Hand-over after the visit to the assembly-cell builder

The customer moves turned steel parts, about 30 mm across and up to 0.3 kg, from trays into a fixture. They need a three-jaw angular air gripper: three fingers that swing together and centre the part. They expect to take 500 a year.

**Grip.** 45 N at the three bare jaw tips together, at 5.5 bar. The supply can rise to 7 bar. The part is held by friction alone.

**Movement.** Each jaw swings 12 degrees. The circle inside the tips closes to 30 mm or less and opens to 40 mm or more. A full stroke takes about 0.2 s. The operator must be able to set the speed each way, and the opening, with the gripper on the robot. The settings must stay put.

**Room.** At most 75 mm from wrist face to jaw tips. With the jaws open, everything but the air fittings stays inside a 65 mm circle. The fittings may stand out on one side only, to 55 mm from the axis. Mass is 400 g at most, fittings included.

**Wrist.** A round 50 mm face with three M5 screws through it on a 36 mm circle. On the same circle are two 3 mm dowels, opposite each other, 30 degrees on from a screw and standing 3.5 mm out. A 20 mm centring spigot stands 1.2 mm high.

**Fingertips.** The customer has their own, each held by two M4 screws 9.5 mm apart.

**Air.** Filtered, through two 4 mm tubes from a 5/2 valve on the robot.

**Duty.** Dry, indoors, about two million cycles a year. Their own fitters renew the seals with hand tools.

**Cost.** We can sell it if it costs us no more than 140 euros to make, fittings included, with any tooling paid off over the first year.

## Design

## From tip force back to the bore

With a friction coefficient of 0.2, 45 N of grip holds 9 N. The part weighs 2.9 N, which leaves a factor of three for the robot's acceleration.

I set each jaw's tip 38 mm from its pivot and the driven end 12 mm inward of it. A piston stroke of 3 mm then turns the jaw 13.4 degrees: 2.9 past parallel when closing and 10.5 when opening. At the closed end the inner arm shrinks to 11.3 mm, so grip is lowest there.

I allow a quarter of the thrust for friction. The piston must then give 45 × 38 / (11.3 × 0.75) = 202 N, which at 0.55 MPa takes 367 mm², or a 21.6 mm bore. I choose 22 mm, which gives 209 N. A 20 mm bore gives 173 N and only 39 N at the tips.

At 7 bar the thrust is 266 N. An off-centre part can put all of it on one jaw, so that is the load case for the linkage.

## The cylinder goes between the levers

A cylinder behind the linkage could be wider. But its chamber, 15.8 mm from floor to cover, would add to the length: about 80 mm with these levers, against a limit of 75.

The core between the three levers is free, so the cylinder goes there. The jaw slots stop 12.5 mm from the axis, which leaves 1.5 mm of wall beside the bore and 1.1 mm beside its wider mouth. A 24 mm bore would leave 0.5 mm.

The rod points rearward. Air in front of the piston closes the jaws, so gripping uses the full piston area.

## One groove for three tails

Three links from a crosshead would work, but they need three more pieces and six more pins. Instead the rod ends in a grooved head, and each L-shaped jaw has a rounded tail in that groove. One groove moves all three, which centres the part. The tails are 3.9 mm thick in a 4 mm groove. That leaves about 0.3 mm of slack at a free tip (0.1 × 38 / 12), taken up under load.

The tail is most stressed where it is 2.6 mm thick and 5 mm wide. With 266 N on one jaw, 4.5 mm away, it sees 266 × 4.5 / 5.6 = 214 MPa. That is too much for aluminium over millions of cycles, so the jaws are 42CrMo4, hardened at tail and pivot. When one jaw alone resists opening, the rod's 4 mm neck bends at 246 × 6.7 / 6.3 = 262 MPa, plus 20 MPa of pull, so the rod is hardened 420 stainless.

Each jaw turns on a bought 5 × 26 mm hardened dowel pin, held in both slot walls. The 266 N at the tail and 84 N at the tip give 279 N, or 7 MPa in double shear. The slot walls guide the jaw with 0.05 mm of play.

## Holding the rod straight

One loaded tail also tips the rod: 266 N × 6.7 mm = 1.8 N m. The rod runs in a phosphor bronze bush, and the piston on a PTFE guide ring 10 mm further forward, so each carries about 180 N. That is 10 MPa on the bush's rear land and 3.4 MPa on the ring. The piston's own lands stay 0.1 mm off the wall.

## Setting the opening from the front

A spacer in the cylinder could limit the opening, but changing it means opening the gripper. I put a stop screw on the axis, reached with a 2 mm key through the front. The rod's end strikes it. Its M4 × 0.5 thread covers the 3 mm stroke in six turns.

The screw's head and its threaded ring both go into the centre plate from inside. Neither can be blown or wound out, and the rod's blows seat the ring on its shoulder. A nylon pellet brakes the thread.

## Both air ports on one side

The ports sit in line at 19.6 and 37.5 mm from the wrist face. The front one enters the cylinder directly. The rear one lies behind the cylinder's floor, so its radial drilling meets an axial one from that floor, and no hole needs a plug.

Each port takes a bought elbow flow control for 4 mm tube. It throttles the exhaust, and a locknut holds its needle. The gripper has no cables.

## Two bodies, cut from bar

The rod's 14.5 mm head can't pass the bush's 12 mm thread, so it enters from the rear. That calls for a separate rear body, which also carries the wrist's holes. A pilot centres it, a dowel clocks it and three M4 screws hold it.

Both bodies are 6061-T6. I estimate them at 153 g together. In steel they would weigh about 445 g, over the limit for the whole gripper.

Die casting saves cutting, but dies at an assumed 20,000 euros add 40 euros to each of the first 500. So the bodies are turned from bar and milled. The front body is hard anodised, which lets its bore and slots serve as running surfaces, without a liner or guide plates. Plate, piston, ring, screw, rod and bush are also turned, and the jaws are milled and ground.

## Assembly, and seals without a press

The bush goes in from the front with its seals, then the rod from the rear, and the piston screws onto the rod. Each jaw slides radially into its slot, tail in the groove, and its pin is pressed in. I estimate 1.2 to 3.2 kN for that, more than the small shoulder at the hole's end can bear, so the press runs to a depth stop. The centre plate, rear body and flow controls follow.

For new seals, the fitter takes off the plate and rear body, holds the rod by its hexagon and unscrews the piston, then the bush. The stop screw winds inward out of the loose plate. Jaws, pins and ring stay put.

## Check against the brief

- **Grip, 45 N at 5.5 bar:** to be tested. At the closed end, 209 × 11.3 / 38 = 62 N before friction and 47 N after my allowance. The margin is thin.
- **Payload, 0.3 kg:** to be tested with the grip. 45 N leaves a factor of three at a friction coefficient of 0.2.
- **7 bar:** to be tested. The pins hold, with 7 MPa in hardened steel. Tails and rod neck still need a fatigue sum with their notches and hardness, and the guides a check against their permitted pressures; the rod's flanges, its screwed joint with the piston and the seals are still to be proved.
- **Swing, 12 degrees:** met, 13.4.
- **Tip circle, 30 to 40 mm:** met, 27 to 44 mm.
- **Stroke in 0.2 s:** to be tested. It needs 15 mm/s at the piston.
- **Speed and opening set on the robot:** met, by two needles and the stop screw. How well they keep their setting is to be tested.
- **Length, 75 mm:** met, 64.6 mm at the worst jaw angle.
- **65 mm circle, jaws open:** met, 58 mm.
- **Fittings within 55 mm of the axis, on one side:** met, 50 mm with a needle wound clear of its seat.
- **Mass, 400 g:** about 330 g by estimate, to be weighed.
- **Wrist, fingertips and tubes:** met, by three M5 threads and two 3 mm holes 4 mm deep on the 36 mm circle, a 20 mm recess 1.5 mm deep, two M4 threads 9.5 mm apart in each jaw, and 4 mm push-in sockets.
- **Centring and two million cycles a year:** to be tested.
- **Seals renewed with hand tools:** met.
- **140 euros:** not costed; pieces, fittings and assembly must be priced for 500 a year before release. Bar stock without dies, bought pins and flow controls, and the single groove serve it.

The grip is lost if the air fails; a valve with two solenoids covers only an electrical stop. A part flung from a moving arm can hurt someone, so the gripper must hold it then too, and that need is missed. Before release the closing tube needs a pilot-operated check valve with a hand vent, priced within the 140 euros and tested to hold a 0.3 kg part from the moment the supply is cut on a moving arm until the arm has stopped. I still have to work out which valve it is, how its pilot line branches from the opening tube, and where it is fastened: on the gripper, within the 55 mm and the 400 g, or on the robot's arm, if the customer agrees. The model doesn't have this valve.

Some weak spots stay open. Slots and rod have no wipers, so this is a gripper for clean places. The customer has yet to say whether the turned parts bring chips; if so, the slots need wipers. The finger faces are parallel only at about 31 mm, so other diameters need shaped fingertips. And one pivot counterbore comes within 0.3 mm of the rear port's sealing face, which leaves little room for machining error; I still have to set position tolerances that keep the two apart.

design.py (build123d, millimetres) builds the pieces and their assembly, and ends with product, the parts list, where each made piece names the folder of its shop programs. Its other words: bodies: what moves as one, the first standing still; joins: how the copies of a body hold; joints: a tree, each at 0 in the pose drawn; after: joints that move first; holds_by: the pair that keeps a setting, or hand, or load; flexible: thin and springy; stops: copies that meet at the end of a range; loops: pins that close a linkage; order: each copy with the way it comes from, and how far; show: about six seconds of the product at work; stands: false if it is held, hung or bolted down; mounted: what a wall, door or bench holds; along: threaded on before the wire is fixed; part_of: the larger machine; yearly: how many are made in a year; spec: the ratings, loads, sizes and flows of such a product; drives: what moves each axis; tools: tool points with their payload; tolerances: datums, sizes and fits that matter, by piece.

FILE: design.py
"""Three-jaw angular air gripper, 50 mm body, 22 mm bore, double acting."""
import math

from build123d import *


# Stations (_S) count from the mounting face toward the fingertips, angles from jaw 1.
JAWS = 3
SECTOR = 360 / JAWS
JAW_ANGLES = [k * SECTOR for k in range(JAWS)]
SCREW_ANGLES = [a + SECTOR / 2 for a in JAW_ANGLES]
ROLL = 30
EDGE = 0.2  # broken edge
LEAD = 0.3  # lead-in of seats and holes
SEAL_LEAD = 0.5  # length of the 30 degree lead-in that an O-ring passes
DRILL_POINT = 140
PITCH = {3: 0.5, 4: 0.7, 5: 0.8}

# Body
BODY_D = 50
SEAM_S = 15.5
FACE_S = 44
FRONT_L = FACE_S - SEAM_S
RECESS_D, RECESS_DEPTH = 38.4, 2.5
SLOT_W = 10
SLOT_FLOOR_R = 12.5
COAT_GROWTH = 0.03  # bore and slots are cut wider by what their hard coat adds
NOTCH_W, NOTCH_DEPTH, NOTCH_ANGLE = 3.3, 0.8, 103

# Pivots; _Y counts along the pin from the middle of the slot
PIVOT_R, PIVOT_S = 18, 26.5
PIN_D, PIN_L, PIN_LEAD, PIN_LEAD_L = 5, 26, 0.2, 0.8
PIN_OVERSIZE = 0.01  # ISO 8734 pins are m6, 0.004 to 0.012 over
PIN_POCKET_D, PIN_POCKET_Y = 5.8, 13.2
PIN_SLIP, PIN_ENTRY_L, PIN_HOLE_UNDER = 0.03, 3, 0.02  # the pin slips in square before it presses into P7
PIN_DRILL_D, PIN_UNREAMED_L, PIN_STOP_Y, DRIFT_D = 4.85, 0.5, -12.4, 4

# Joint of the two bodies and room for the linkage
PILOT_D, PILOT_L, PILOT_DEPTH, PILOT_PLAY = 22, 1.5, 1.8, 0.04
BOLT_CIRCLE_D = 36
BODY_SCREW_D, BODY_SCREW_L, BODY_SCREW_TAP = 4, 16, 8.5
BODY_SCREW_CLEAR_D, COUNTERBORE_D, COUNTERBORE_DEPTH = 4.5, 8, 6.5
DOWEL_D, DOWEL_L, DOWEL_ANGLE, DOWEL_SLIP, DOWEL_SPARE = 3, 10, 90, 0.1, 0.5  # the dowel only clocks
DOWEL_PRESS = 0.02
HEAD_ROOM_D, HEAD_ROOM_FROM_S, HEAD_ROOM_TO_S = 15.5, 6.5, 19.8
TAIL_ROOM_D = 18
TAIL_SLOT_W, TAIL_SLOT_R, TAIL_SLOT_DEPTH = 6, 20, 4.5
TAIL_SLOT_CORNER = 2.5
ROOT_RELIEF_D, ROOT_RELIEF_S = 5.8, 22

# Wrist mount: 3 x M5 on PCD 36, two 3 H8 dowel holes and a 20 H8 centring recess
MOUNT_D, MOUNT_TAP = 5, 7.5
MOUNT_DOWEL_ANGLES, MOUNT_DOWEL_DEPTH = (30, 210), 4
CENTRING_D, CENTRING_DEPTH = 20, 1.5

# Cylinder; its wider mouth lets the piston's seal pass the front air way unsqueezed
BORE_D, BORE_FLOOR_S, BORE_END_S = 22, 25.7, 35.7
MOUTH_D, MOUTH_RAMP_L = 22.8, 0.9
ROD_D, ROD_PLAY = 6, 0.03
STROKE = 3
CLOSING = 0.6  # the part of the stroke that closes the jaws past parallel
STATIC_CORD, STATIC_GROOVE_W, STATIC_GROOVE_DEPTH = 1, 1.4, 0.8
LAND = 0.8  # beside a groove

# Rod bush, screwed into the bore's floor
BUSH_S, BUSH_L = HEAD_ROOM_TO_S, 6.2
BUSH_THREAD_D, BUSH_PITCH, BUSH_THREAD_L = 12, 0.5, 2.7
BUSH_GLAND_D, BUSH_FLANGE_D, BUSH_PLAY = 12.8, 16, 0.02
BUSH_NECK_D = BUSH_GLAND_D - 2 * STATIC_GROOVE_DEPTH
BUSH_SHOULDER = BUSH_THREAD_L + STATIC_GROOVE_W
BUSH_BEARING_L, ROD_GLAND_D, ROD_GLAND_L, ROD_CORD = 3.3, 8.5, 2, 1.5
SPANNER_D, SPANNER_R, SPANNER_DEPTH = 2, 6.1, 1

# Piston; the groove of its guide ring is to ISO 10766
PISTON_L, PISTON_PLAY, PISTON_PILOT_L = 7.5, 0.2, 1.3
PISTON_GROOVE_D, PISTON_GROOVE_W, PISTON_CORD = 18.6, 2.6, 2
GUIDE_GROOVE_D, GUIDE_GROOVE_W, GUIDE_W, GUIDE_PLAY, GUIDE_GAP = 18.9, 2.5, 2.4, 0.03, 1
GUIDE_FROM = PISTON_L - LAND - GUIDE_GROOVE_W
CROWN_POCKET_D, CROWN_FLOOR, HUB_AF, HUB_L = 15, 4, 7, 6.8
PISTON_S = BUSH_S + BUSH_L + CLOSING

# Ports: M5 x 0.8 pneumatic ports with a spot face for the sealing washer
PORT_ANGLE = 162
PORT_STATIONS = (19.6, 37.5)
PORT_D, PORT_SEAT_D, PORT_SEAT_R = 5, 7.4, 24.6
PORT_TAP = 5
PORT_WAY_D, AIRWAY_D, AIRWAY_R, AIRWAY_OVERRUN = 1.5, 2, 9.8, 0.6

# Jaw
JAW_PLAY, PIVOT_PLAY = 0.05, 0.03
JAW_W = SLOT_W - JAW_PLAY
JAW_R = 18.7  # middle of lever and finger
LEVER_T, FINGER_T = 10, 6.5
HEEL_S, STEP_S, TIP_S = 16.7, 46, 64.5
FLANK_CHAMFER, END_CHAMFER, STEP_FILLET = 0.7, 0.6, 0.5
FINGER_HOLE_D, FINGER_HOLE_S, FINGER_HOLE_PITCH, FINGER_SINK_D = 4, 50.3, 9.5, 4.6
HEEL_RELIEF, HEEL_RELIEF_L = 1.5, 4.5  # clears the slot's floor when open
TAIL_R, TAIL_S, TAIL_W, TAIL_PLAY, NOSE_ANGLE = 6, 13.5, 5, 0.1, 125
TAIL_BACK_ANGLE, TAIL_FRONT_ANGLE, THROAT_ANGLE, THROAT_R = 20, 35, 65, 3

# Piston rod
HEAD_D, FLANGE_T, GROOVE_W, NECK_D = 14.5, 1.5, 4, 4
ROD_HEX_AF, ROD_HEX_L = 7, 2
ROD_THREAD_D, ROD_RELIEF_D, ROD_RELIEF_L = 4, 3, 1.2
ROD_SHOULDER = PISTON_S + PISTON_PILOT_L - TAIL_S  # from the middle of the groove
ROD_PROUD = 0.2  # of the piston's hub, so that steel meets the stop screw
ROD_END = PISTON_S + HUB_L + ROD_PROUD - TAIL_S
ROOT_FILLET, NECK_FILLET = 0.4, 1

# Centre plate, ring and stop screw
PLATE_D, PLATE_FLAT_R, PLATE_T = 37.8, 12.5, RECESS_DEPTH
PLATE_S = FACE_S - PLATE_T
PLATE_CIRCLE_D, PLATE_SCREW_D, PLATE_HEAD_D, PLATE_HEAD_RIM, PLATE_SINK_D = 30, 3, 6, 0.2, 6.6
PLATE_HEAD_H = PLATE_HEAD_RIM + (PLATE_HEAD_D - PLATE_SCREW_D) / 2
PLATE_SCREW_L, PLATE_SCREW_TAP, PLATE_CLEAR_D = 8, 6.5, 3.4
SPIGOT_L, SPIGOT_PLAY, SPIGOT_LAND, BOSS_D, BOSS_L = 2.8, 0.05, 0.5, 13, 5.3
SPIGOT_GROOVE_D = MOUTH_D - 2 * STATIC_GROOVE_DEPTH
RING_D, RING_PLAY = 8, 0.1
RING_L, RING_SEAT_D, RING_SEAT_L, RING_PRESS = 5, 9.5, 4, 0.04
PELLET_D, PELLET_L, PELLET_Z = 1.5, 3, 1.6
STOP_D, STOP_SOCKET_AF, STOP_SINK_D, KEY_PLAY = 4, 2, 2.7, 0.04
STOP_PITCH, STOP_RELIEF_D, STOP_RELIEF_L, STOP_SOCKET_DEPTH = 0.5, 3.3, 1, 2
STOP_PILOT_DEPTH = 2.5  # chip room under the socket
STOP_BORE_D, STOP_HEAD_PLAY = 10, 0.1
STOP_GROOVE_D = STOP_BORE_D - 2 * STATIC_GROOVE_DEPTH
STOP_HEAD_L = STATIC_GROOVE_W + 2 * LAND
STOP_L = STOP_HEAD_L + RING_L
RING_S, STOP_S = FACE_S - RING_L, FACE_S - STOP_L

# Elbow flow control, M5 to 4 mm tube; heights count from the port's spot face
GASKET_D, GASKET_T = 7.2, 0.5
GASKET_BORE_D, GASKET_LIP = 6.4, 0.6
STEM_THREAD_L, STEM_D, STEM_WAIST_D, VALVE_WAY_D, VALVE_SEAT_H = 3.5, 6.5, 5, 2, 6.5
COLLAR_D, COLLAR_H = 8.3, 1
BARREL_D, BARREL_TOP_D, BARREL_H, BARREL_TOP_H = 9.3, 8.8, 1.9, 12.7
VALVE_HEX_AF, VALVE_HEX_T, VALVE_NECK_D = 8, 2.7, 5.3
LOCKNUT_D, LOCKNUT_T, LOCKNUT_H, LOCKNUT_RIBS = 7.8, 1.9, 16.9, 30
NEEDLE_D, NEEDLE_NECK_D, NEEDLE_NECK_L = 2.8, 2.3, 0.7
KNOB_D, KNOB_TOP_D, KNOB_L, KNOB_RIBS = 5, 4.7, 3.4, 12
KNOB_DISH_D, KNOB_DISH_DEPTH = 2.6, 0.3
KNOB_HEIGHTS = (21.4, 20.8)
STEM_TURNS = (55, 25)
ELBOW_H, ELBOW_NECK_D, SLEEVE_D, SLEEVE_FROM, SLEEVE_TO = 9.4, 6.4, 8.6, 5.8, 14.8
PAD_D, PAD_FROM, PAD_H, PAD_PIT_D = 2.4, 4.4, 3.6, 0.8
TUBE_D, RELEASE_D, RELEASE_T, RELEASE_TO, RELEASE_NECK_D = 4, 9.3, 1.2, 17.2, 6
RELEASE_L, BARB_D, BARB_L = 5, 7, 1

# Ratings
WORKING_BAR, HIGHEST_BAR, PISTON_SPEED, PAYLOAD_KG = 5.5, 7, 15, 0.3
RATED_SWING, RATED_GRIP = 12, 45  # degrees a jaw; newtons at the three tips together

UP = (Align.CENTER, Align.CENTER, Align.MIN)
DOWN = (Align.CENTER, Align.CENTER, Align.MAX)


def polar(r, angle):
    return r * math.cos(math.radians(angle)), r * math.sin(math.radians(angle))


def point_length(d):
    return d / 2 / math.tan(math.radians(DRILL_POINT / 2))


def tap_drill(d, depth):
    """Diameter and depth of the drilling under a blind thread."""
    return d - PITCH[d], depth + 2 * PITCH[d]


def ream_drill(d, depth):
    """Diameter and depth of the drilling under a reamed hole."""
    return round(d) - 0.2, depth + 0.8


def turned(half_section):
    """A solid of revolution about Z from (r, z) corners."""
    with BuildPart() as solid:
        with BuildSketch(Plane.XZ):
            with BuildLine():
                Polyline(*half_section, close=True)
            make_face()
        revolve(axis=Axis.Z)
    return solid.part


def drilling(d, depth):
    return turned([(0, 0), (d / 2, 0), (d / 2, -depth), (0, -depth - point_length(d))])


def sized_hole(d, depth, drill_d, drill_depth, sink):
    return turned([(0, 0), (d / 2 + sink, 0), (d / 2, -sink), (d / 2, -depth), (drill_d / 2, -depth),
                   (drill_d / 2, -drill_depth), (0, -drill_depth - point_length(drill_d))])


def tapped_hole(d, depth):
    return sized_hole(d, depth, *tap_drill(d, depth), EDGE)


def reamed_hole(d, depth):
    return sized_hole(d, depth, *ream_drill(d, depth), LEAD)


def on_circle(d, angles, z, rearward=False):
    """Places on a circle, with Z pointing out of a front or a rear face."""
    return [Location((*polar(d / 2, a), z), (180 * rearward, 0, 0)) for a in angles]


def port_seat(z):
    """Z points out of the port, X along the elbow."""
    return Plane((*polar(PORT_SEAT_R, PORT_ANGLE), z), x_dir=(*polar(1, PORT_ANGLE + 90), 0),
                 z_dir=(*polar(1, PORT_ANGLE), 0)).location


def make_rear_body():
    r, pilot, room, centring = BODY_D / 2, (PILOT_D - PILOT_PLAY) / 2, TAIL_ROOM_D / 2, CENTRING_D / 2
    top = SEAM_S + PILOT_L
    mount_thread = tapped_hole(MOUNT_D, MOUNT_TAP)
    mount_dowel = reamed_hole(DOWEL_D, MOUNT_DOWEL_DEPTH)
    body_dowel = reamed_hole(DOWEL_D + DOWEL_SLIP, DOWEL_L / 2 + DOWEL_SPARE)
    with BuildPart() as body:
        with BuildSketch(Plane.XZ):
            Polygon((0, CENTRING_DEPTH), (centring, CENTRING_DEPTH), (centring, LEAD), (centring + LEAD, 0),
                    (r - LEAD, 0), (r, LEAD), (r, SEAM_S - EDGE), (r - EDGE, SEAM_S), (pilot, SEAM_S),
                    (pilot, top - LEAD), (pilot - LEAD, top), (room + LEAD, top), (room, top - LEAD),
                    (room, HEAD_ROOM_FROM_S), (0, HEAD_ROOM_FROM_S), align=None)
        revolve(axis=Axis.Z)
        # Pockets for the jaws' tails
        with BuildSketch(Plane.XY.offset(SEAM_S - TAIL_SLOT_DEPTH)):
            with PolarLocations(TAIL_SLOT_R / 2, JAWS):
                RectangleRounded(TAIL_SLOT_R, TAIL_SLOT_W, TAIL_SLOT_CORNER)
        extrude(amount=TAIL_SLOT_DEPTH + PILOT_L, mode=Mode.SUBTRACT)
        # Locating slot from the rim to the centring recess
        with BuildSketch():
            with PolarLocations(r / 2, 1, NOTCH_ANGLE):
                Rectangle(r + NOTCH_W, NOTCH_W)
        extrude(amount=NOTCH_DEPTH, mode=Mode.SUBTRACT)
        with Locations(*on_circle(BOLT_CIRCLE_D, SCREW_ANGLES, 0, rearward=True)):
            CounterBoreHole(BODY_SCREW_CLEAR_D / 2, COUNTERBORE_D / 2, COUNTERBORE_DEPTH)
            Cone(COUNTERBORE_D / 2, COUNTERBORE_D / 2 + LEAD, LEAD, align=DOWN, mode=Mode.SUBTRACT)
        with Locations(*on_circle(BOLT_CIRCLE_D, JAW_ANGLES, 0, rearward=True)):
            add(mount_thread, mode=Mode.SUBTRACT)
        with Locations(*on_circle(BOLT_CIRCLE_D, MOUNT_DOWEL_ANGLES, 0, rearward=True)):
            add(mount_dowel, mode=Mode.SUBTRACT)
        with Locations(*on_circle(BOLT_CIRCLE_D, [DOWEL_ANGLE], SEAM_S)):
            add(body_dowel, mode=Mode.SUBTRACT)
    return body.part


def pivot_hole():
    """Along Z, the way the pin comes from: counterbore, slip entry, press fit, shoulder, drift hole and counterbore."""
    pocket, entry, press = PIN_POCKET_D / 2, (PIN_D + PIN_SLIP) / 2, (PIN_D - PIN_HOLE_UNDER) / 2
    r, floor, reamed = BODY_D / 2, PIN_POCKET_Y, PIN_STOP_Y + PIN_UNREAMED_L
    return turned([(0, r), (pocket, r), (pocket, floor), (entry + LEAD, floor), (entry, floor - LEAD),
                   (entry, floor - PIN_ENTRY_L), (press, floor - PIN_ENTRY_L - LEAD), (press, reamed),
                   (PIN_DRILL_D / 2, reamed), (PIN_DRILL_D / 2, PIN_STOP_Y), (DRIFT_D / 2, PIN_STOP_Y),
                   (DRIFT_D / 2, -floor), (pocket, -floor), (pocket, -r), (0, -r)])


def make_front_body():
    """Origin: the middle of the seam."""
    r, pilot, room, recess = BODY_D / 2, PILOT_D / 2, HEAD_ROOM_D / 2, RECESS_D / 2
    bore, wide = (BORE_D + COAT_GROWTH) / 2, (MOUTH_D + COAT_GROWTH) / 2
    hole, gland, seat = BUSH_THREAD_D / 2, BUSH_GLAND_D / 2, BUSH_FLANGE_D / 2
    ceiling, floor, ramp, mouth = (s - SEAM_S for s in (HEAD_ROOM_TO_S, BORE_FLOOR_S, BORE_END_S, PLATE_S))
    shoulder = ceiling + BUSH_SHOULDER
    rear_port, front_port = (s - SEAM_S for s in PORT_STATIONS)
    body_thread = tapped_hole(BODY_SCREW_D, BODY_SCREW_TAP)
    plate_thread = tapped_hole(PLATE_SCREW_D, PLATE_SCREW_TAP)
    port_thread = tapped_hole(PORT_D, PORT_TAP)
    dowel_hole = reamed_hole(DOWEL_D - DOWEL_PRESS, DOWEL_L / 2)
    pin_hole = pivot_hole()
    radial_airway = drilling(PORT_WAY_D, PORT_SEAT_R - AIRWAY_R)
    axial_airway = drilling(AIRWAY_D, floor - rear_port + AIRWAY_OVERRUN)
    with BuildPart() as body:
        with BuildSketch(Plane.XZ):
            Polygon((pilot + LEAD, 0), (r - EDGE, 0), (r, EDGE), (r, FRONT_L - EDGE), (r - EDGE, FRONT_L),
                    (recess + EDGE, FRONT_L), (recess, FRONT_L - EDGE), (recess, mouth),
                    (wide + LEAD, mouth), (wide, mouth - SEAL_LEAD), (wide, ramp + MOUTH_RAMP_L), (bore, ramp),
                    (bore, floor), (seat + LEAD, floor), (seat, floor - LEAD), (seat, shoulder),
                    (gland + EDGE, shoulder), (gland, shoulder - LEAD), (gland, ceiling + BUSH_THREAD_L),
                    (hole, ceiling + BUSH_THREAD_L), (hole, ceiling), (room, ceiling),
                    (room, PILOT_DEPTH + LEAD), (room + LEAD, PILOT_DEPTH), (pilot, PILOT_DEPTH), (pilot, LEAD),
                    align=None)
        revolve(axis=Axis.Z)
        # Jaw slots
        with BuildSketch():
            with PolarLocations(SLOT_FLOOR_R, JAWS):
                Rectangle(r, SLOT_W + COAT_GROWTH, align=(Align.MIN, Align.CENTER))
        extrude(amount=FRONT_L, mode=Mode.SUBTRACT)
        # Ways for the tails to the rod's head
        with BuildSketch():
            with PolarLocations(r / 2, JAWS):
                Rectangle(r, TAIL_SLOT_W)
        extrude(amount=ceiling, mode=Mode.SUBTRACT)
        with PolarLocations(SLOT_FLOOR_R, JAWS):
            Cylinder(ROOT_RELIEF_D / 2, ROOT_RELIEF_S - SEAM_S, align=UP, mode=Mode.SUBTRACT)
        # Chordwise holes for the pivot pins
        with Locations((0, 0, PIVOT_S - SEAM_S)):
            with PolarLocations(PIVOT_R, JAWS):
                add(pin_hole, rotation=(-90, 0, 0), mode=Mode.SUBTRACT)
        with Locations(port_seat(rear_port), port_seat(front_port)):
            Cylinder(PORT_SEAT_D / 2, PORT_SEAT_D, align=UP, mode=Mode.SUBTRACT)
            add(port_thread, mode=Mode.SUBTRACT)
            add(radial_airway, mode=Mode.SUBTRACT)
        # The rear port reaches the rod side through the bore's floor
        with Locations((*polar(AIRWAY_R, PORT_ANGLE), floor)):
            add(axial_airway, mode=Mode.SUBTRACT)
        with Locations(*on_circle(PLATE_CIRCLE_D, SCREW_ANGLES, mouth)):
            add(plate_thread, mode=Mode.SUBTRACT)
        with Locations(*on_circle(BOLT_CIRCLE_D, SCREW_ANGLES, 0, rearward=True)):
            add(body_thread, mode=Mode.SUBTRACT)
        with Locations(*on_circle(BOLT_CIRCLE_D, [DOWEL_ANGLE], 0, rearward=True)):
            add(dowel_hole, mode=Mode.SUBTRACT)
    return body.part


# The jaw's side view, about its pivot: x outward, y toward the tip
LEVER_IN, LEVER_OUT = (JAW_R - PIVOT_R + side * LEVER_T / 2 for side in (-1, 1))
FINGER_IN, FINGER_OUT = (JAW_R - PIVOT_R + side * FINGER_T / 2 for side in (-1, 1))
HEEL, STEP, TIP = (s - PIVOT_S for s in (HEEL_S, STEP_S, TIP_S))
FINGER_HOLES = [FINGER_HOLE_S - PIVOT_S + k * FINGER_HOLE_PITCH for k in range(2)]
TAIL_CENTRE = Vector(TAIL_R - PIVOT_R, TAIL_S - PIVOT_S)
TAIL_D = GROOVE_W - TAIL_PLAY


def lever_outline():
    with BuildSketch() as outline:
        Polygon((LEVER_IN + HEEL_RELIEF, HEEL), (LEVER_OUT, HEEL), (LEVER_OUT, STEP), (FINGER_OUT, STEP),
                (FINGER_OUT, TIP), (FINGER_IN, TIP), (FINGER_IN, STEP), (LEVER_IN, STEP),
                (LEVER_IN, HEEL + HEEL_RELIEF_L), align=None)
        step = outline.vertices().group_by(Axis.Y)[-2].sort_by(Axis.X)
        chamfer([step[0], step[-1], *outline.vertices().group_by(Axis.Y)[-1]], END_CHAMFER)
        roots = [outline.vertices().sort_by_distance((x, STEP))[0] for x in (FINGER_IN, FINGER_OUT)]
        fillet(roots, STEP_FILLET)
    return outline.sketch


def tail_corners():
    """From the lever's inner face down the throat, round the rounded end and back to the heel."""
    def way(angle):
        return Vector(polar(1, angle))
    crown = TAIL_CENTRE + way(THROAT_ANGLE) * TAIL_D / 2
    throat = crown + (way(THROAT_ANGLE) + way(TAIL_FRONT_ANGLE - 90)) * THROAT_R
    root_turn = (way(0) - way(TAIL_FRONT_ANGLE - 90)) * THROAT_R
    root = throat + way(TAIL_FRONT_ANGLE) * (LEVER_IN - root_turn.X - throat.X) / way(TAIL_FRONT_ANGLE).X
    back = TAIL_CENTRE + way(TAIL_BACK_ANGLE - 90) * TAIL_D / 2
    heel = back + way(TAIL_BACK_ANGLE) * (HEEL - back.Y) / way(TAIL_BACK_ANGLE).Y
    nose, chin = (TAIL_CENTRE + way(side * NOSE_ANGLE) * TAIL_D / 2 for side in (1, -1))
    return root + root_turn, root, throat, crown, nose, chin, back, heel


def make_jaw():
    """Origin: the middle of the pivot; X outward, Z toward the tip."""
    lever = lever_outline()
    face, root, throat, crown, nose, chin, back, heel = tail_corners()
    with BuildPart() as jaw:
        with BuildSketch(Plane.XZ):
            add(lever)
        extrude(amount=JAW_W / 2, both=True)
        flanks = jaw.faces().filter_by(Axis.Y)
        chamfer(flanks.edges(), FLANK_CHAMFER)
        # Tail, rounded for the rod's groove and blunted to clear its neck
        with BuildSketch(Plane.XZ):
            with BuildLine():
                RadiusArc(face, root, THROAT_R)
                Line(root, throat)
                RadiusArc(throat, crown, THROAT_R)
                RadiusArc(crown, nose, -TAIL_D / 2)
                Line(nose, chin)
                RadiusArc(chin, back, -TAIL_D / 2)
                Polyline(back, heel, (heel.X, 0), (LEVER_IN, 0), face)
            make_face()
        extrude(amount=TAIL_W / 2, both=True)
        bore = (PIN_D + PIVOT_PLAY) / 2
        with Locations(*[Plane((0, side * JAW_W / 2, 0), z_dir=(0, side, 0)) for side in (-1, 1)]):
            CounterSinkHole(bore, bore + LEAD, counter_sink_angle=90)
        # M4 threads for the user's fingertips
        with Locations(*[Plane((x, 0, z), z_dir=(side, 0, 0))
                         for z in FINGER_HOLES for x, side in ((FINGER_IN, -1), (FINGER_OUT, 1))]):
            CounterSinkHole(FINGER_HOLE_D / 2, FINGER_SINK_D / 2, counter_sink_angle=90)
    return jaw.part


def make_centre_plate():
    """Closes the bore; the stop screw's head seals in its boss. Origin: the middle of the face that bears on the recess."""
    r, spigot, boss = PLATE_D / 2, (MOUTH_D - SPIGOT_PLAY) / 2, BOSS_D / 2
    hole, seat, bore = (RING_D + RING_PLAY) / 2, RING_SEAT_D / 2, STOP_BORE_D / 2
    ring, end = RING_S - PLATE_S, -SPIGOT_L - BOSS_L
    with BuildPart() as plate:
        with BuildSketch(Plane.XZ):
            Polygon((bore + LEAD, end), (boss - LEAD, end), (boss, end + LEAD), (boss, -SPIGOT_L),
                    (spigot - LEAD, -SPIGOT_L), (spigot, LEAD - SPIGOT_L), (spigot, 0), (r - LEAD, 0), (r, LEAD),
                    (r, PLATE_T), (hole + EDGE, PLATE_T), (hole, PLATE_T - EDGE), (hole, ring + RING_SEAT_L),
                    (seat, ring + RING_SEAT_L), (seat, ring + SEAL_LEAD), (bore, ring), (bore, end + SEAL_LEAD), align=None)
            with Locations((SPIGOT_GROOVE_D / 2, -SPIGOT_LAND)):
                Rectangle(STATIC_CORD, STATIC_GROOVE_W, align=(Align.MIN, Align.MAX), mode=Mode.SUBTRACT)
        revolve(axis=Axis.Z)
        # A flat facing each jaw
        with BuildSketch():
            with PolarLocations(PLATE_FLAT_R, JAWS):
                Rectangle(r, PLATE_D, align=(Align.MIN, Align.CENTER))
        extrude(amount=PLATE_T, mode=Mode.SUBTRACT)
        with Locations(*on_circle(PLATE_CIRCLE_D, SCREW_ANGLES, PLATE_T)):
            CounterSinkHole(PLATE_CLEAR_D / 2, PLATE_SINK_D / 2, counter_sink_angle=90)
    return plate.part


def make_centre_ring():
    """The stop screw's nut, pressed in from inside, so that the rod's blows seat it. Origin: the inner face."""
    r, seat, thread = RING_D / 2, (RING_SEAT_D + RING_PRESS) / 2, STOP_D / 2
    with BuildPart() as ring:
        with BuildSketch(Plane.XZ):
            Polygon((thread + EDGE, 0), (seat, 0), (seat, RING_SEAT_L - LEAD), (seat - EDGE, RING_SEAT_L),
                    (r, RING_SEAT_L), (r, RING_L), (thread + EDGE, RING_L), (thread, RING_L - EDGE), (thread, EDGE),
                    align=None)
        revolve(axis=Axis.Z)
        # Cross hole for the lock pellet
        with Locations((0, 0, PELLET_Z)):
            Cylinder(PELLET_D / 2, RING_D, rotation=(0, 90, 0), align=UP, mode=Mode.SUBTRACT)
    return ring.part


def make_lock_pellet():
    """Backed by the plate, it stands 0.3 into the stop screw's thread; drawn as the screw has formed it"""
    back = math.sqrt(RING_SEAT_D ** 2 - PELLET_D ** 2) / 2
    with BuildPart() as pellet:
        with Locations(Plane.YZ.offset(back)):
            Cylinder(PELLET_D / 2, PELLET_L, align=DOWN)
        Hole(STOP_D / 2)
    return pellet.part


def make_stop_screw():
    """Sets the opening over the whole stroke. M4 x 0.5; its sealed head keeps it captive. Origin: the head's face."""
    r, relief, head = STOP_D / 2, STOP_RELIEF_D / 2, (STOP_BORE_D - STOP_HEAD_PLAY) / 2
    pilot = drilling(STOP_SOCKET_AF, STOP_PILOT_DEPTH)
    with BuildPart() as screw:
        with BuildSketch(Plane.XZ):
            Polygon((0, 0), (head - LEAD, 0), (head, LEAD), (head, STOP_HEAD_L - LEAD), (head - LEAD, STOP_HEAD_L),
                    (relief, STOP_HEAD_L), (relief, STOP_HEAD_L + STOP_RELIEF_L), (r, STOP_HEAD_L + STOP_RELIEF_L),
                    (r, STOP_L - LEAD), (r - LEAD, STOP_L), (STOP_SINK_D / 2, STOP_L), (0, STOP_L - STOP_SINK_D / 2),
                    align=None)
            with Locations((STOP_GROOVE_D / 2, LAND)):
                Rectangle(STATIC_CORD, STATIC_GROOVE_W, align=Align.MIN, mode=Mode.SUBTRACT)
        revolve(axis=Axis.Z)
        with Locations((0, 0, STOP_L)):
            add(pilot, mode=Mode.SUBTRACT)
        with BuildSketch(Plane.XY.offset(STOP_L)):
            RegularPolygon((STOP_SOCKET_AF + KEY_PLAY) / 2, 6, major_radius=False)
        extrude(amount=-STOP_SOCKET_DEPTH, mode=Mode.SUBTRACT)
    return screw.part


def make_piston():
    """Screwed onto the rod's shoulder; only its seal and guide ring touch the bore. Origin: the rod side"""
    r, pilot, thread, pocket = (BORE_D - PISTON_PLAY) / 2, ROD_D / 2, ROD_THREAD_D / 2, CROWN_POCKET_D / 2
    with BuildPart() as piston:
        with BuildSketch(Plane.XZ):
            Polygon((pilot + EDGE, 0), (r - LEAD, 0), (r, LEAD), (r, PISTON_L - LEAD), (r - LEAD, PISTON_L),
                    (pocket, PISTON_L), (pocket, CROWN_FLOOR), (0, CROWN_FLOOR), (0, PISTON_PILOT_L),
                    (pilot, PISTON_PILOT_L), (pilot, EDGE), align=None)
            with Locations((PISTON_GROOVE_D / 2, LAND)):
                Rectangle(r, PISTON_GROOVE_W, align=Align.MIN, mode=Mode.SUBTRACT)
            with Locations((GUIDE_GROOVE_D / 2, GUIDE_FROM)):
                Rectangle(r, GUIDE_GROOVE_W, align=Align.MIN, mode=Mode.SUBTRACT)
        revolve(axis=Axis.Z)
        # The hub takes a socket; the pocket round it clears the plate's boss
        with BuildSketch(Plane.XY.offset(CROWN_FLOOR)):
            RegularPolygon(HUB_AF / 2, 6, major_radius=False)
        extrude(amount=HUB_L - CROWN_FLOOR)
        Hole(thread)
    return piston.part


def make_guide_ring():
    """Scarf-cut strip that springs into the piston's groove"""
    with BuildPart() as ring:
        Cylinder((BORE_D - GUIDE_PLAY) / 2, GUIDE_W)
        Hole(GUIDE_GROOVE_D / 2)
        Box(BORE_D, GUIDE_GAP, 3 * GUIDE_W, rotation=(45, 0, 0), align=(Align.MIN, Align.CENTER, Align.CENTER),
            mode=Mode.SUBTRACT)
    return ring.part


def make_piston_rod():
    """Origin: the middle of the groove"""
    head, neck, rod = HEAD_D / 2, NECK_D / 2, (ROD_D - ROD_PLAY) / 2
    thread, relief, inner, outer = ROD_THREAD_D / 2, ROD_RELIEF_D / 2, GROOVE_W / 2, GROOVE_W / 2 + FLANGE_T
    with BuildPart() as piston_rod:
        with BuildSketch(Plane.XZ) as section:
            Polygon((0, -outer), (head - LEAD, -outer), (head, LEAD - outer), (head, -inner), (neck, -inner),
                    (neck, inner), (head, inner), (head, outer - LEAD), (head - LEAD, outer), (rod, outer),
                    (rod, ROD_SHOULDER - SEAL_LEAD), (rod - LEAD, ROD_SHOULDER), (relief, ROD_SHOULDER),
                    (relief, ROD_SHOULDER + ROD_RELIEF_L), (thread, ROD_SHOULDER + ROD_RELIEF_L),
                    (thread, ROD_END - (thread - relief)), (relief, ROD_END), (0, ROD_END), align=None)
            fillet(section.vertices().sort_by_distance((rod, outer))[0], ROOT_FILLET)
            fillet([section.vertices().sort_by_distance((neck, z))[0] for z in (-inner, inner)], NECK_FILLET)
        revolve(axis=Axis.Z)
        # Hexagon to hold the rod while the piston is tightened
        with BuildSketch(Plane.XY.offset(-outer)):
            RegularPolygon(ROD_HEX_AF / 2, 6, major_radius=False)
        extrude(amount=-ROD_HEX_L)
    return piston_rod.part


def make_rod_bush():
    """Guides the rod and stops the piston; a pin driver takes it out with both its seals. Origin: the rear face"""
    bore, thread, neck, flange = ROD_D / 2, BUSH_THREAD_D / 2, BUSH_NECK_D / 2, (BUSH_FLANGE_D - BUSH_PLAY) / 2
    with BuildPart() as bush:
        with BuildSketch(Plane.XZ):
            Polygon((bore + LEAD, 0), (thread - LEAD, 0), (thread, LEAD), (thread, BUSH_THREAD_L), (neck, BUSH_THREAD_L),
                    (neck, BUSH_SHOULDER), (flange - LEAD, BUSH_SHOULDER), (flange, BUSH_SHOULDER + LEAD),
                    (flange, BUSH_L), (bore + EDGE, BUSH_L), (bore, BUSH_L - EDGE), (bore, LEAD), align=None)
            with Locations((0, BUSH_BEARING_L)):
                Rectangle(ROD_GLAND_D / 2, ROD_GLAND_L, align=Align.MIN, mode=Mode.SUBTRACT)
        revolve(axis=Axis.Z)
        with Locations(*on_circle(2 * SPANNER_R, (0, 180), BUSH_L)):
            Hole(SPANNER_D / 2, SPANNER_DEPTH)
    return bush.part


def make_o_ring(inner_d, outer_d, cord):
    """As it lies in a gland between those diameters."""
    with BuildPart() as ring:
        Torus((inner_d + outer_d) / 4, cord / 2)
    return ring.part


def make_dowel(d, length):
    with BuildPart() as pin:
        Cylinder(d / 2, length, align=UP)
        chamfer(pin.edges().filter_by(GeomType.CIRCLE), d / 10)
    return pin.part


def make_pivot_pin():
    r = (PIN_D + PIN_OVERSIZE) / 2
    return turned([(0, 0), (r - PIN_LEAD, 0), (r, PIN_LEAD_L), (r, PIN_L - PIN_LEAD_L), (r - PIN_LEAD, PIN_L), (0, PIN_L)])


def make_body_screw():
    """ISO 4762 M4."""
    head_d, head_h, socket_af, socket_depth, edge = 7, 4, 3, 2.2, 0.4
    with BuildPart() as screw:
        Cylinder(head_d / 2, head_h, align=UP)
        Cylinder(BODY_SCREW_D / 2, BODY_SCREW_L, align=DOWN)
        ends = screw.edges().filter_by(GeomType.CIRCLE).sort_by(Axis.Z)
        chamfer([ends[0], ends[-1]], edge)
        with BuildSketch(Plane.XY.offset(head_h)):
            RegularPolygon(socket_af / 2, 6, major_radius=False)
        extrude(amount=-socket_depth, mode=Mode.SUBTRACT)
    return screw.part


def make_plate_screw():
    """DIN 7991 M3. Origin: the top of the head."""
    head, shank, socket_af, socket_depth = PLATE_HEAD_D / 2, PLATE_SCREW_D / 2, 2, 1.2
    with BuildPart() as screw:
        with BuildSketch(Plane.XZ):
            Polygon((0, -PLATE_SCREW_L), (shank - LEAD, -PLATE_SCREW_L), (shank, LEAD - PLATE_SCREW_L),
                    (shank, -PLATE_HEAD_H), (head, -PLATE_HEAD_RIM), (head, 0), (0, 0), align=None)
        revolve(axis=Axis.Z)
        with BuildSketch():
            RegularPolygon(socket_af / 2, 6, major_radius=False)
        extrude(amount=-socket_depth, mode=Mode.SUBTRACT)
    return screw.part


def make_valve_gasket():
    """The metal rim of the sealing washer."""
    with BuildPart() as gasket:
        Cylinder(GASKET_D / 2, GASKET_T, align=UP)
        Hole(GASKET_BORE_D / 2)
    return gasket.part


def make_valve_stem():
    hex_top = BARREL_TOP_H + VALVE_HEX_T
    flat, corner = VALVE_HEX_AF / 2, VALVE_HEX_AF / math.sqrt(3)
    crown = turned([(0, BARREL_TOP_H), (flat, BARREL_TOP_H), (corner, BARREL_TOP_H + LEAD), (corner, hex_top - LEAD),
                    (flat - EDGE, hex_top), (0, hex_top)])
    with BuildPart() as stem:
        with BuildSketch(Plane.XY.offset(BARREL_TOP_H)):
            RegularPolygon(flat, 6, major_radius=False)
        extrude(amount=VALVE_HEX_T)
        add(crown, mode=Mode.INTERSECT)
        with BuildSketch(Plane.XZ):
            Polygon((0, -STEM_THREAD_L), (PORT_D / 2 - SEAL_LEAD, -STEM_THREAD_L), (PORT_D / 2, SEAL_LEAD - STEM_THREAD_L),
                    (PORT_D / 2, GASKET_T), (GASKET_D / 2, GASKET_T), (GASKET_D / 2, COLLAR_H), (STEM_D / 2, COLLAR_H),
                    (STEM_D / 2, hex_top), (VALVE_NECK_D / 2, hex_top), (VALVE_NECK_D / 2, LOCKNUT_H), (0, LOCKNUT_H),
                    align=None)
            with Locations((STEM_WAIST_D / 2, ELBOW_H)):
                Rectangle(STEM_D, NEEDLE_D, align=(Align.MIN, Align.CENTER), mode=Mode.SUBTRACT)
        revolve(axis=Axis.Z)
        # Air way: through the seat, past the needle and out at the waist
        Hole(VALVE_WAY_D / 2)
        with Locations((0, 0, VALVE_SEAT_H)):
            Cylinder(NEEDLE_D / 2, LOCKNUT_H, align=UP, mode=Mode.SUBTRACT)
        with Locations((0, 0, ELBOW_H)):
            Cylinder(VALVE_WAY_D / 2, STEM_D, rotation=(0, 90, 0), mode=Mode.SUBTRACT)
    return stem.part


def make_valve_elbow():
    branch = Plane.YZ.shift_origin((0, 0, ELBOW_H))
    with BuildPart() as elbow:
        with BuildSketch(Plane.XZ):
            Polygon((0, COLLAR_H), (COLLAR_D / 2, COLLAR_H), (COLLAR_D / 2, BARREL_H - EDGE),
                    (BARREL_D / 2 - EDGE, BARREL_H - EDGE), (BARREL_D / 2, BARREL_H), (BARREL_TOP_D / 2, BARREL_TOP_H - EDGE),
                    (BARREL_TOP_D / 2 - EDGE, BARREL_TOP_H), (0, BARREL_TOP_H), align=None)
        revolve(axis=Axis.Z)
        with BuildSketch(branch):
            Circle(ELBOW_NECK_D / 2)
        extrude(amount=SLEEVE_FROM)
        with BuildSketch(branch.offset(SLEEVE_FROM)):
            Circle(SLEEVE_D / 2)
        extrude(amount=SLEEVE_TO - SLEEVE_FROM)
        with Locations((PAD_FROM, 0, ELBOW_H)):
            Cylinder(PAD_D / 2, 2 * PAD_H, rotation=(90, 0, 0))
        with Locations(*[Plane((PAD_FROM, side * PAD_H, ELBOW_H), z_dir=(0, side, 0)) for side in (-1, 1)]):
            Cylinder(PAD_PIT_D / 2, EDGE, align=DOWN, mode=Mode.SUBTRACT)
        Hole(STEM_D / 2)
        # Push-in socket for 4 mm tube
        with Locations(branch.offset(SLEEVE_TO)):
            Cylinder(VALVE_WAY_D / 2, SLEEVE_TO, align=DOWN, mode=Mode.SUBTRACT)
            Cylinder(TUBE_D / 2, SLEEVE_TO - BARREL_D / 2, align=DOWN, mode=Mode.SUBTRACT)
            Cylinder(RELEASE_NECK_D / 2, SLEEVE_TO - RELEASE_TO + RELEASE_L, align=DOWN, mode=Mode.SUBTRACT)
        with Locations(branch.offset(RELEASE_TO - RELEASE_L)):
            Cylinder(BARB_D / 2, 2 * BARB_L, mode=Mode.SUBTRACT)
    return elbow.part


def make_release_collar():
    """Origin: the mouth."""
    with BuildPart() as collar:
        Cylinder(RELEASE_D / 2, RELEASE_T, align=DOWN)
        fillet(collar.edges().filter_by(GeomType.CIRCLE), LEAD)
        Cylinder(RELEASE_NECK_D / 2, RELEASE_L, align=DOWN)
        with Locations((0, 0, -RELEASE_L)):
            Cylinder(BARB_D / 2, BARB_L, align=UP)
        CounterSinkHole(TUBE_D / 2, TUBE_D / 2 + SEAL_LEAD, counter_sink_angle=90)
    return collar.part


def make_valve_locknut():
    flute_r = 0.25
    with BuildPart() as nut:
        Cylinder(LOCKNUT_D / 2, LOCKNUT_T, align=UP)
        chamfer(nut.edges().filter_by(GeomType.CIRCLE), LEAD)
        with BuildSketch():
            with PolarLocations(LOCKNUT_D / 2, LOCKNUT_RIBS):
                Circle(flute_r)
        extrude(amount=LOCKNUT_T, mode=Mode.SUBTRACT)
        Hole(NEEDLE_D / 2)
    return nut.part


def make_valve_needle():
    """Origin: the knob's underside."""
    thread_l, taper_from, length, shank_d, tip_d = 9.5, 12.5, 15.5, 1.6, 0.6
    with BuildPart() as needle:
        with BuildSketch(Plane.XZ):
            Polygon((0, -length), (tip_d / 2, -length), (shank_d / 2, -taper_from), (shank_d / 2, -thread_l),
                    (NEEDLE_D / 2, -thread_l), (NEEDLE_D / 2, KNOB_L / 2), (0, KNOB_L / 2), align=None)
            with Locations((NEEDLE_NECK_D / 2, -NEEDLE_NECK_L)):
                Rectangle(NEEDLE_D, NEEDLE_NECK_L, align=Align.MIN, mode=Mode.SUBTRACT)
        revolve(axis=Axis.Z)
    return needle.part


def make_valve_knob():
    flute_r = 0.4
    with BuildPart() as knob:
        Cone(KNOB_D / 2, KNOB_TOP_D / 2, KNOB_L, align=UP)
        chamfer(knob.edges().sort_by(Axis.Z)[-1], EDGE)
        with BuildSketch():
            with PolarLocations(KNOB_D / 2, KNOB_RIBS):
                Circle(flute_r)
        extrude(amount=KNOB_L, mode=Mode.SUBTRACT)
        Cylinder(NEEDLE_D / 2, KNOB_L / 2, align=UP, mode=Mode.SUBTRACT)
        with Locations((0, 0, KNOB_L)):
            Cylinder(KNOB_DISH_D / 2, KNOB_DISH_DEPTH, align=DOWN, mode=Mode.SUBTRACT)
    return knob.part


FRAME = Plane((0, 0, BODY_D / 2), x_dir=(1, 0, 0), z_dir=(0, -1, 0)).location * Rot(0, 0, ROLL)


def station(s, r=0, angle=0):
    return FRAME * Rot(0, 0, angle) * Pos(r, 0, s)


def at(place):
    return [round(v, 4) for v in place.position]


def radial(angle):
    return [round(v, 6) for v in station(0, 0, angle).x_axis.direction]

FORWARD, REARWARD = [0, -1, 0], [0, 1, 0]
PIVOTS = [station(PIVOT_S, PIVOT_R, a) for a in JAW_ANGLES]
PORTS = [FRAME * port_seat(s) for s in PORT_STATIONS]
PLATE_SCREW_S = FACE_S - (PLATE_SINK_D - PLATE_HEAD_D) / 2 + PLATE_HEAD_RIM

if __name__ == "__main__":
    jaw, pivot_pin = make_jaw(), make_pivot_pin()
    body_screw, plate_screw = make_body_screw(), make_plate_screw()
    piston_seal = make_o_ring(PISTON_GROOVE_D, BORE_D, PISTON_CORD)
    rod_seal = make_o_ring(ROD_D, ROD_GLAND_D, ROD_CORD)
    bush_seal = make_o_ring(BUSH_NECK_D, BUSH_GLAND_D, STATIC_CORD)
    plate_seal = make_o_ring(SPIGOT_GROOVE_D, MOUTH_D, STATIC_CORD)
    stop_seal = make_o_ring(STOP_GROOVE_D, STOP_BORE_D, STATIC_CORD)
    port_seal = make_o_ring(PORT_D, GASKET_BORE_D, GASKET_LIP)
    gasket, stem, elbow, release = make_valve_gasket(), make_valve_stem(), make_valve_elbow(), make_release_collar()
    locknut, needle, knob = make_valve_locknut(), make_valve_needle(), make_valve_knob()
    assembly = Compound(children=[
        station(0) * make_rear_body(),  # Rear body-1
        station(SEAM_S) * make_front_body(),  # Front body-1
        station(SEAM_S - DOWEL_L / 2, BOLT_CIRCLE_D / 2, DOWEL_ANGLE) * make_dowel(DOWEL_D, DOWEL_L),  # Body dowel-1
        *[FRAME * place * body_screw for place in on_circle(BOLT_CIRCLE_D, SCREW_ANGLES, COUNTERBORE_DEPTH, True)],  # Body screw
        *[place * jaw for place in PIVOTS],  # Jaw
        *[place * Pos(0, PIN_STOP_Y, 0) * Rot(-90, 0, 0) * pivot_pin for place in PIVOTS],  # Pivot pin
        station(BUSH_S) * make_rod_bush(),  # Rod bush-1
        station(BUSH_S + BUSH_BEARING_L + ROD_GLAND_L / 2) * rod_seal,  # Rod seal-1
        station(BUSH_S + BUSH_THREAD_L + STATIC_GROOVE_W / 2) * bush_seal,  # Bush seal-1
        station(TAIL_S) * make_piston_rod(),  # Piston rod-1
        station(PISTON_S) * make_piston(),  # Piston-1
        station(PISTON_S + LAND + PISTON_GROOVE_W / 2) * piston_seal,  # Piston seal-1
        station(PISTON_S + GUIDE_FROM + GUIDE_GROOVE_W / 2) * make_guide_ring(),  # Guide ring-1
        station(PLATE_S) * make_centre_plate(),  # Centre plate-1
        station(PLATE_S - SPIGOT_LAND - STATIC_GROOVE_W / 2) * plate_seal,  # Plate seal-1
        station(RING_S) * make_centre_ring(),  # Centre ring-1
        station(RING_S + PELLET_Z) * make_lock_pellet(),  # Lock pellet-1
        station(STOP_S + STOP_HEAD_L / 2) * stop_seal,  # Stop seal-1
        station(STOP_S) * make_stop_screw(),  # Stop screw-1
        *[FRAME * place * plate_screw for place in on_circle(PLATE_CIRCLE_D, SCREW_ANGLES, PLATE_SCREW_S)],  # Plate screw
        *[port * gasket for port in PORTS],  # Valve gasket
        *[port * Pos(0, 0, GASKET_T / 2) * port_seal for port in PORTS],  # Valve seal
        *[port * Rot(0, 0, turn) * stem for port, turn in zip(PORTS, STEM_TURNS)],  # Valve stem
        *[port * elbow for port in PORTS],  # Valve elbow
        *[port * Pos(RELEASE_TO, 0, ELBOW_H) * Rot(0, 90, 0) * release for port in PORTS],  # Release collar
        *[port * Pos(0, 0, LOCKNUT_H) * locknut for port in PORTS],  # Valve locknut
        *[port * Pos(0, 0, height) * needle for port, height in zip(PORTS, KNOB_HEIGHTS)],  # Valve needle
        *[port * Pos(0, 0, height) * knob for port, height in zip(PORTS, KNOB_HEIGHTS)],  # Valve knob
    ])


def swing(travel):
    """Degrees that a jaw opens from parallel when the piston moves forward by travel."""
    arm = TAIL_CENTRE.length
    return math.degrees(math.asin((TAIL_CENTRE.Y + travel) / arm) - math.asin(TAIL_CENTRE.Y / arm))


def thrust(bar, rod_d=0):
    return round(bar / 10 * math.pi / 4 * (BORE_D ** 2 - rod_d ** 2))


def thread(male, d, pitch, z0, z1):
    return [{"male": male, "d": d, "pitch": pitch, "from": [0, 0, z0], "to": [0, 0, z1]}]


OPENING = STROKE - CLOSING
STOP_TURN = 360 * STROKE / STOP_PITCH
NUMBERED_JAWS = list(enumerate(JAW_ANGLES, 1))
FINGER_FORCE = round(thrust(HIGHEST_BAR) / JAWS * (PIVOT_R - TAIL_R) / FINGER_HOLES[-1])
VALVE = "elbow flow control valve, meter-out, M5 to 4 mm push-in tube, 10 bar"
VALVE_PARTS = ["Valve stem", "Valve gasket", "Valve seal", "Valve elbow", "Release collar", "Valve locknut",
               "Valve needle", "Valve knob"]

# Supply: filtered air, 2 to 7 bar, from a 5/2 valve on the robot. The front port closes the jaws, the rear one opens them.
# The gripper has no electric part. Bore, seals, rod, pins, tails and slot walls are greased with lithium soap, NLGI 2.
product = {
    "name": "Three-jaw pneumatic gripper",
    "yearly": 500,
    "pieces": {
        "Rear body": {"folder": "rear_body", "material": "aluminium 6061-T6", "finish": "#23252f anodised"},
        "Front body": {"folder": "front_body", "material": "aluminium 6061-T6", "finish": "#1d2338 anodised",
                       "threads": thread(False, BUSH_THREAD_D, BUSH_PITCH, BUSH_S - SEAM_S + BUSH_THREAD_L, BUSH_S - SEAM_S)},
        "Jaw": {"folder": "jaw", "material": "alloy steel 42CrMo4", "finish": "steel"},
        "Centre plate": {"folder": "centre_plate", "material": "aluminium 6061-T6", "finish": "#323236 anodised"},
        "Centre ring": {"folder": "centre_ring", "material": "stainless steel 303", "finish": "stainless steel",
                        "threads": thread(False, STOP_D, STOP_PITCH, RING_L, 0)},
        "Stop screw": {"folder": "stop_screw", "material": "steel C45", "finish": "blackened steel",
                       "threads": thread(True, STOP_D, STOP_PITCH, STOP_L, STOP_HEAD_L + STOP_RELIEF_L)},
        "Piston": {"folder": "piston", "material": "aluminium 6061-T6", "finish": "#b9bbbd anodised",
                   "threads": thread(False, ROD_THREAD_D, PITCH[ROD_THREAD_D], PISTON_PILOT_L, HUB_L)},
        "Piston rod": {"folder": "piston_rod", "material": "stainless steel 420", "finish": "stainless steel",
                       "threads": thread(True, ROD_THREAD_D, PITCH[ROD_THREAD_D], ROD_SHOULDER + ROD_RELIEF_L, ROD_END)},
        "Rod bush": {"folder": "rod_bush", "material": "phosphor bronze", "finish": "bronze",
                     "threads": thread(True, BUSH_THREAD_D, BUSH_PITCH, 0, BUSH_THREAD_L)},
        "Pivot pin": {"bought": "ISO 8734 hardened dowel pin 5x26", "material": "bearing steel 100Cr6", "finish": "steel"},
        "Body dowel": {"bought": "ISO2338 3x10"},
        "Body screw": {"bought": "ISO4762 M4x16", "finish": "blackened steel"},
        "Plate screw": {"bought": "DIN 7991 countersunk socket screw M3x8", "material": "steel", "finish": "blackened steel",
                        "threads": thread(True, PLATE_SCREW_D, PITCH[PLATE_SCREW_D], -PLATE_HEAD_H, -PLATE_SCREW_L)},
        "Piston seal": {"bought": "ORING 18x2", "material": "rubber NBR"},
        "Rod seal": {"bought": "ORING 6x1.5", "material": "rubber NBR"},
        "Bush seal": {"bought": "ORING 11x1", "material": "rubber NBR"},
        "Plate seal": {"bought": "ORING 21x1", "material": "rubber NBR"},
        "Stop seal": {"bought": "ORING 8x1", "material": "rubber NBR"},
        "Guide ring": {"bought": "ISO 10766 split piston guide ring 22x18.9x2.5, carbon-filled PTFE", "material": "PTFE",
                       "finish": "dark grey plastic", "flexible": True},
        "Lock pellet": {"bought": "nylon thread-locking pellet 1.5x3", "material": "PA6", "finish": "white plastic"},
        "Valve stem": {"bought": VALVE, "material": "brass", "finish": "nickel",
                       "threads": thread(True, PORT_D, PITCH[PORT_D], 0, -STEM_THREAD_L)},
        "Valve gasket": {"bought": VALVE, "material": "brass", "finish": "brass"},
        "Valve seal": {"bought": VALVE, "material": "rubber NBR", "finish": "black rubber"},
        "Valve elbow": {"bought": VALVE, "material": "PBT-GF30", "finish": "black plastic"},
        "Release collar": {"bought": VALVE, "material": "acetal (POM)", "finish": "#b3161c plastic"},
        "Valve locknut": {"bought": VALVE, "material": "brass", "finish": "nickel"},
        "Valve needle": {"bought": VALVE, "material": "brass", "finish": "nickel"},
        "Valve knob": {"bought": VALVE, "material": "acetal (POM)", "finish": "black plastic"},
    },
    "bodies": {
        "body": ["Rear body-1", "Front body-1"],
        "piston": ["Piston rod-1", "Piston-1", "Piston seal-1", "Guide ring-1"],
        "stop screw": ["Stop screw-1", "Stop seal-1"],
        **{f"jaw {n}": [f"Jaw-{n}"] for n, _ in NUMBERED_JAWS},
    },
    "joins": [
        ["Body dowel-1", "Front body-1", "press"],
        ["Centre ring-1", "Centre plate-1", "press"],
        *[[f"Pivot pin-{n}", "Front body-1", "press"] for n, _ in NUMBERED_JAWS],
        ["Piston-1", "Piston rod-1", "glue"],  # removable threadlocker, which also seals the thread
        # Removable threadlocker
        ["Rod bush-1", "Front body-1", "glue"],
        *[[f"{screw}-{n}", "Front body-1", "glue"] for screw in ("Body screw", "Plate screw") for n, _ in NUMBERED_JAWS],
        # The knob comes fast on its needle, pressed or moulded on by the valve's maker
        *[[f"Valve knob-{n}", f"Valve needle-{n}", "press"] for n in (1, 2)],
    ],
    # Its press fit alone keeps the ring from turning with the stop screw
    "tolerances": {"Centre ring": {"features": [
        {"at": [0, (RING_SEAT_D + RING_PRESS) / 2, RING_SEAT_L / 2], "size": "h7", "ra": 0.8}]}},
    "joints": [
        {"name": "piston", "type": "slide", "on": "body", "moves": "piston", "at": at(station(PISTON_S)),
         "axis": FORWARD, "range": [-CLOSING, OPENING]},
        *[{"name": f"jaw {n}", "type": "hinge", "on": "body", "moves": f"jaw {n}", "at": at(PIVOTS[n - 1]),
           "axis": radial(a + 90), "range": [swing(-CLOSING), swing(OPENING)]} for n, a in NUMBERED_JAWS],
        # Set with a 2 mm key: right out, its head meets the ring; right in, it holds the piston on the bush
        {"name": "stop screw", "type": "screw", "on": "body", "moves": "stop screw", "at": at(station(STOP_S)),
         "axis": REARWARD, "pitch": STOP_PITCH, "range": [0, STOP_TURN], "after": {"piston": -CLOSING},
         "holds_by": ["Lock pellet-1", "Stop screw-1"]},
    ],
    "loops": [{"type": "slot", "between": ["piston", f"jaw {n}"], "at": at(station(TAIL_S, TAIL_R, a)),
               "axis": radial(a + 90), "along": radial(a)} for n, a in NUMBERED_JAWS],
    "stops": [
        {"joint": "piston", "at": -CLOSING, "between": ["Piston-1", "Rod bush-1"]},
        {"joint": "piston", "at": OPENING, "between": ["Piston rod-1", "Stop screw-1"]},
        {"joint": "stop screw", "at": 0, "between": ["Stop screw-1", "Centre ring-1"]},
        {"joint": "stop screw", "at": STOP_TURN, "between": ["Stop screw-1", "Piston rod-1"]},
    ],
    # The weaker, opening side of the piston at 5.5 and 7 bar; closing gives 209 and 266 N
    "drives": [{"joint": "piston", "by": ["Front body-1", "Piston-1"], "rated": thrust(WORKING_BAR, ROD_D),
                "peak": thrust(HIGHEST_BAR, ROD_D), "speed": PISTON_SPEED, "brake": False}],
    "tools": [{"on": "Jaw-3", "at": at(PIVOTS[-1] * Pos(FINGER_IN, 0, TIP)), "payload_kg": PAYLOAD_KG}],
    "order": [
        {"put": ["Front body-1"]},
        {"group": "bush", "steps": [
            {"put": ["Rod bush-1"]},
            {"put": ["Rod seal-1"], "from": FORWARD, "travel": 8},
            {"put": ["Bush seal-1"], "from": REARWARD, "travel": 8}]},
        {"put": ["@bush"], "from": FORWARD, "travel": 28},
        {"put": ["Piston rod-1"], "from": REARWARD, "travel": 25},
        {"group": "piston", "steps": [
            {"put": ["Piston-1"]},
            {"put": ["Piston seal-1"], "from": REARWARD, "travel": 8},
            {"put": ["Guide ring-1"], "from": FORWARD, "travel": 8}]},
        {"put": ["@piston"], "from": FORWARD, "travel": 20},
        *[step for n, a in NUMBERED_JAWS for step in (
            {"put": [f"Jaw-{n}"], "from": radial(a), "travel": 25},
            {"put": [f"Pivot pin-{n}"], "from": radial(a + 90), "travel": 40})],
        {"group": "ring", "steps": [
            {"put": ["Centre ring-1"]},
            {"put": ["Lock pellet-1"], "from": radial(0), "travel": 8}]},
        {"group": "stop", "steps": [
            {"put": ["Stop screw-1"]},
            {"put": ["Stop seal-1"], "from": REARWARD, "travel": 8}]},
        {"group": "plate", "steps": [
            {"put": ["Centre plate-1"]},
            {"put": ["@ring"], "from": REARWARD, "travel": 14},
            {"put": ["@stop"], "from": REARWARD, "travel": 14},  # drawn in by a key through the ring
            {"put": ["Plate seal-1"], "from": REARWARD, "travel": 8}]},
        {"put": ["@plate"], "from": FORWARD, "travel": 30},
        {"put": [f"Plate screw-{n}" for n, _ in NUMBERED_JAWS], "from": FORWARD, "travel": 30},
        {"put": ["Body dowel-1"], "from": REARWARD, "travel": 15},
        {"put": ["Rear body-1"], "from": REARWARD, "travel": 15},
        {"put": [f"Body screw-{n}" for n, _ in NUMBERED_JAWS], "from": REARWARD, "travel": 25},
        *[{"put": [f"{part}-{n}" for part in VALVE_PARTS], "from": radial(PORT_ANGLE), "travel": 15} for n in (1, 2)],
    ],
    "show": [
        {"move": {"piston": OPENING}, "seconds": 1},
        {"move": {"piston": -CLOSING}, "seconds": 1.2},
        {"move": {"piston": OPENING}, "seconds": 1.2},
        {"move": {"piston": -CLOSING}, "seconds": 0.8},
        {"move": {"piston": OPENING}, "seconds": 0.8},
        {"move": {"piston": 0}, "seconds": 1},
    ],
    "stands": False,
    "mounted": ["Rear body-1"],
    "part_of": "robot arm",
    "spec": {
        "size": [None, TIP_S, BODY_D],
        "grams": 330,
        "mates": [["Rear body-1", "PCD 36"], ["Rear body-1", "M5"], *[[f"Jaw-{n}", "M4"] for n, _ in NUMBERED_JAWS]],
        "work": [{"drive": "piston", "by": "fluid", "out": f"jaw {n}", "travel": RATED_SWING,
                  "newtons": RATED_GRIP / JAWS * TIP, "rated": thrust(WORKING_BAR)} for n, _ in NUMBERED_JAWS],
        "loads": [{"in": "Front body-1", "bar": HIGHEST_BAR},
                  *[{"on": f"Jaw-{n}", "newtons": FINGER_FORCE, "way": radial(a),
                     "at": at(PIVOTS[n - 1] * Pos(FINGER_IN, 0, FINGER_HOLES[-1]))} for n, a in NUMBERED_JAWS]],
        "flows": [{"of": "air", "bar": HIGHEST_BAR, "in": at(port * Pos(SLEEVE_TO, 0, ELBOW_H)),
                   "out": at(station(s, AIRWAY_R, PORT_ANGLE))} for port, s in zip(PORTS, (BORE_FLOOR_S, PORT_STATIONS[1]))],
    },
}
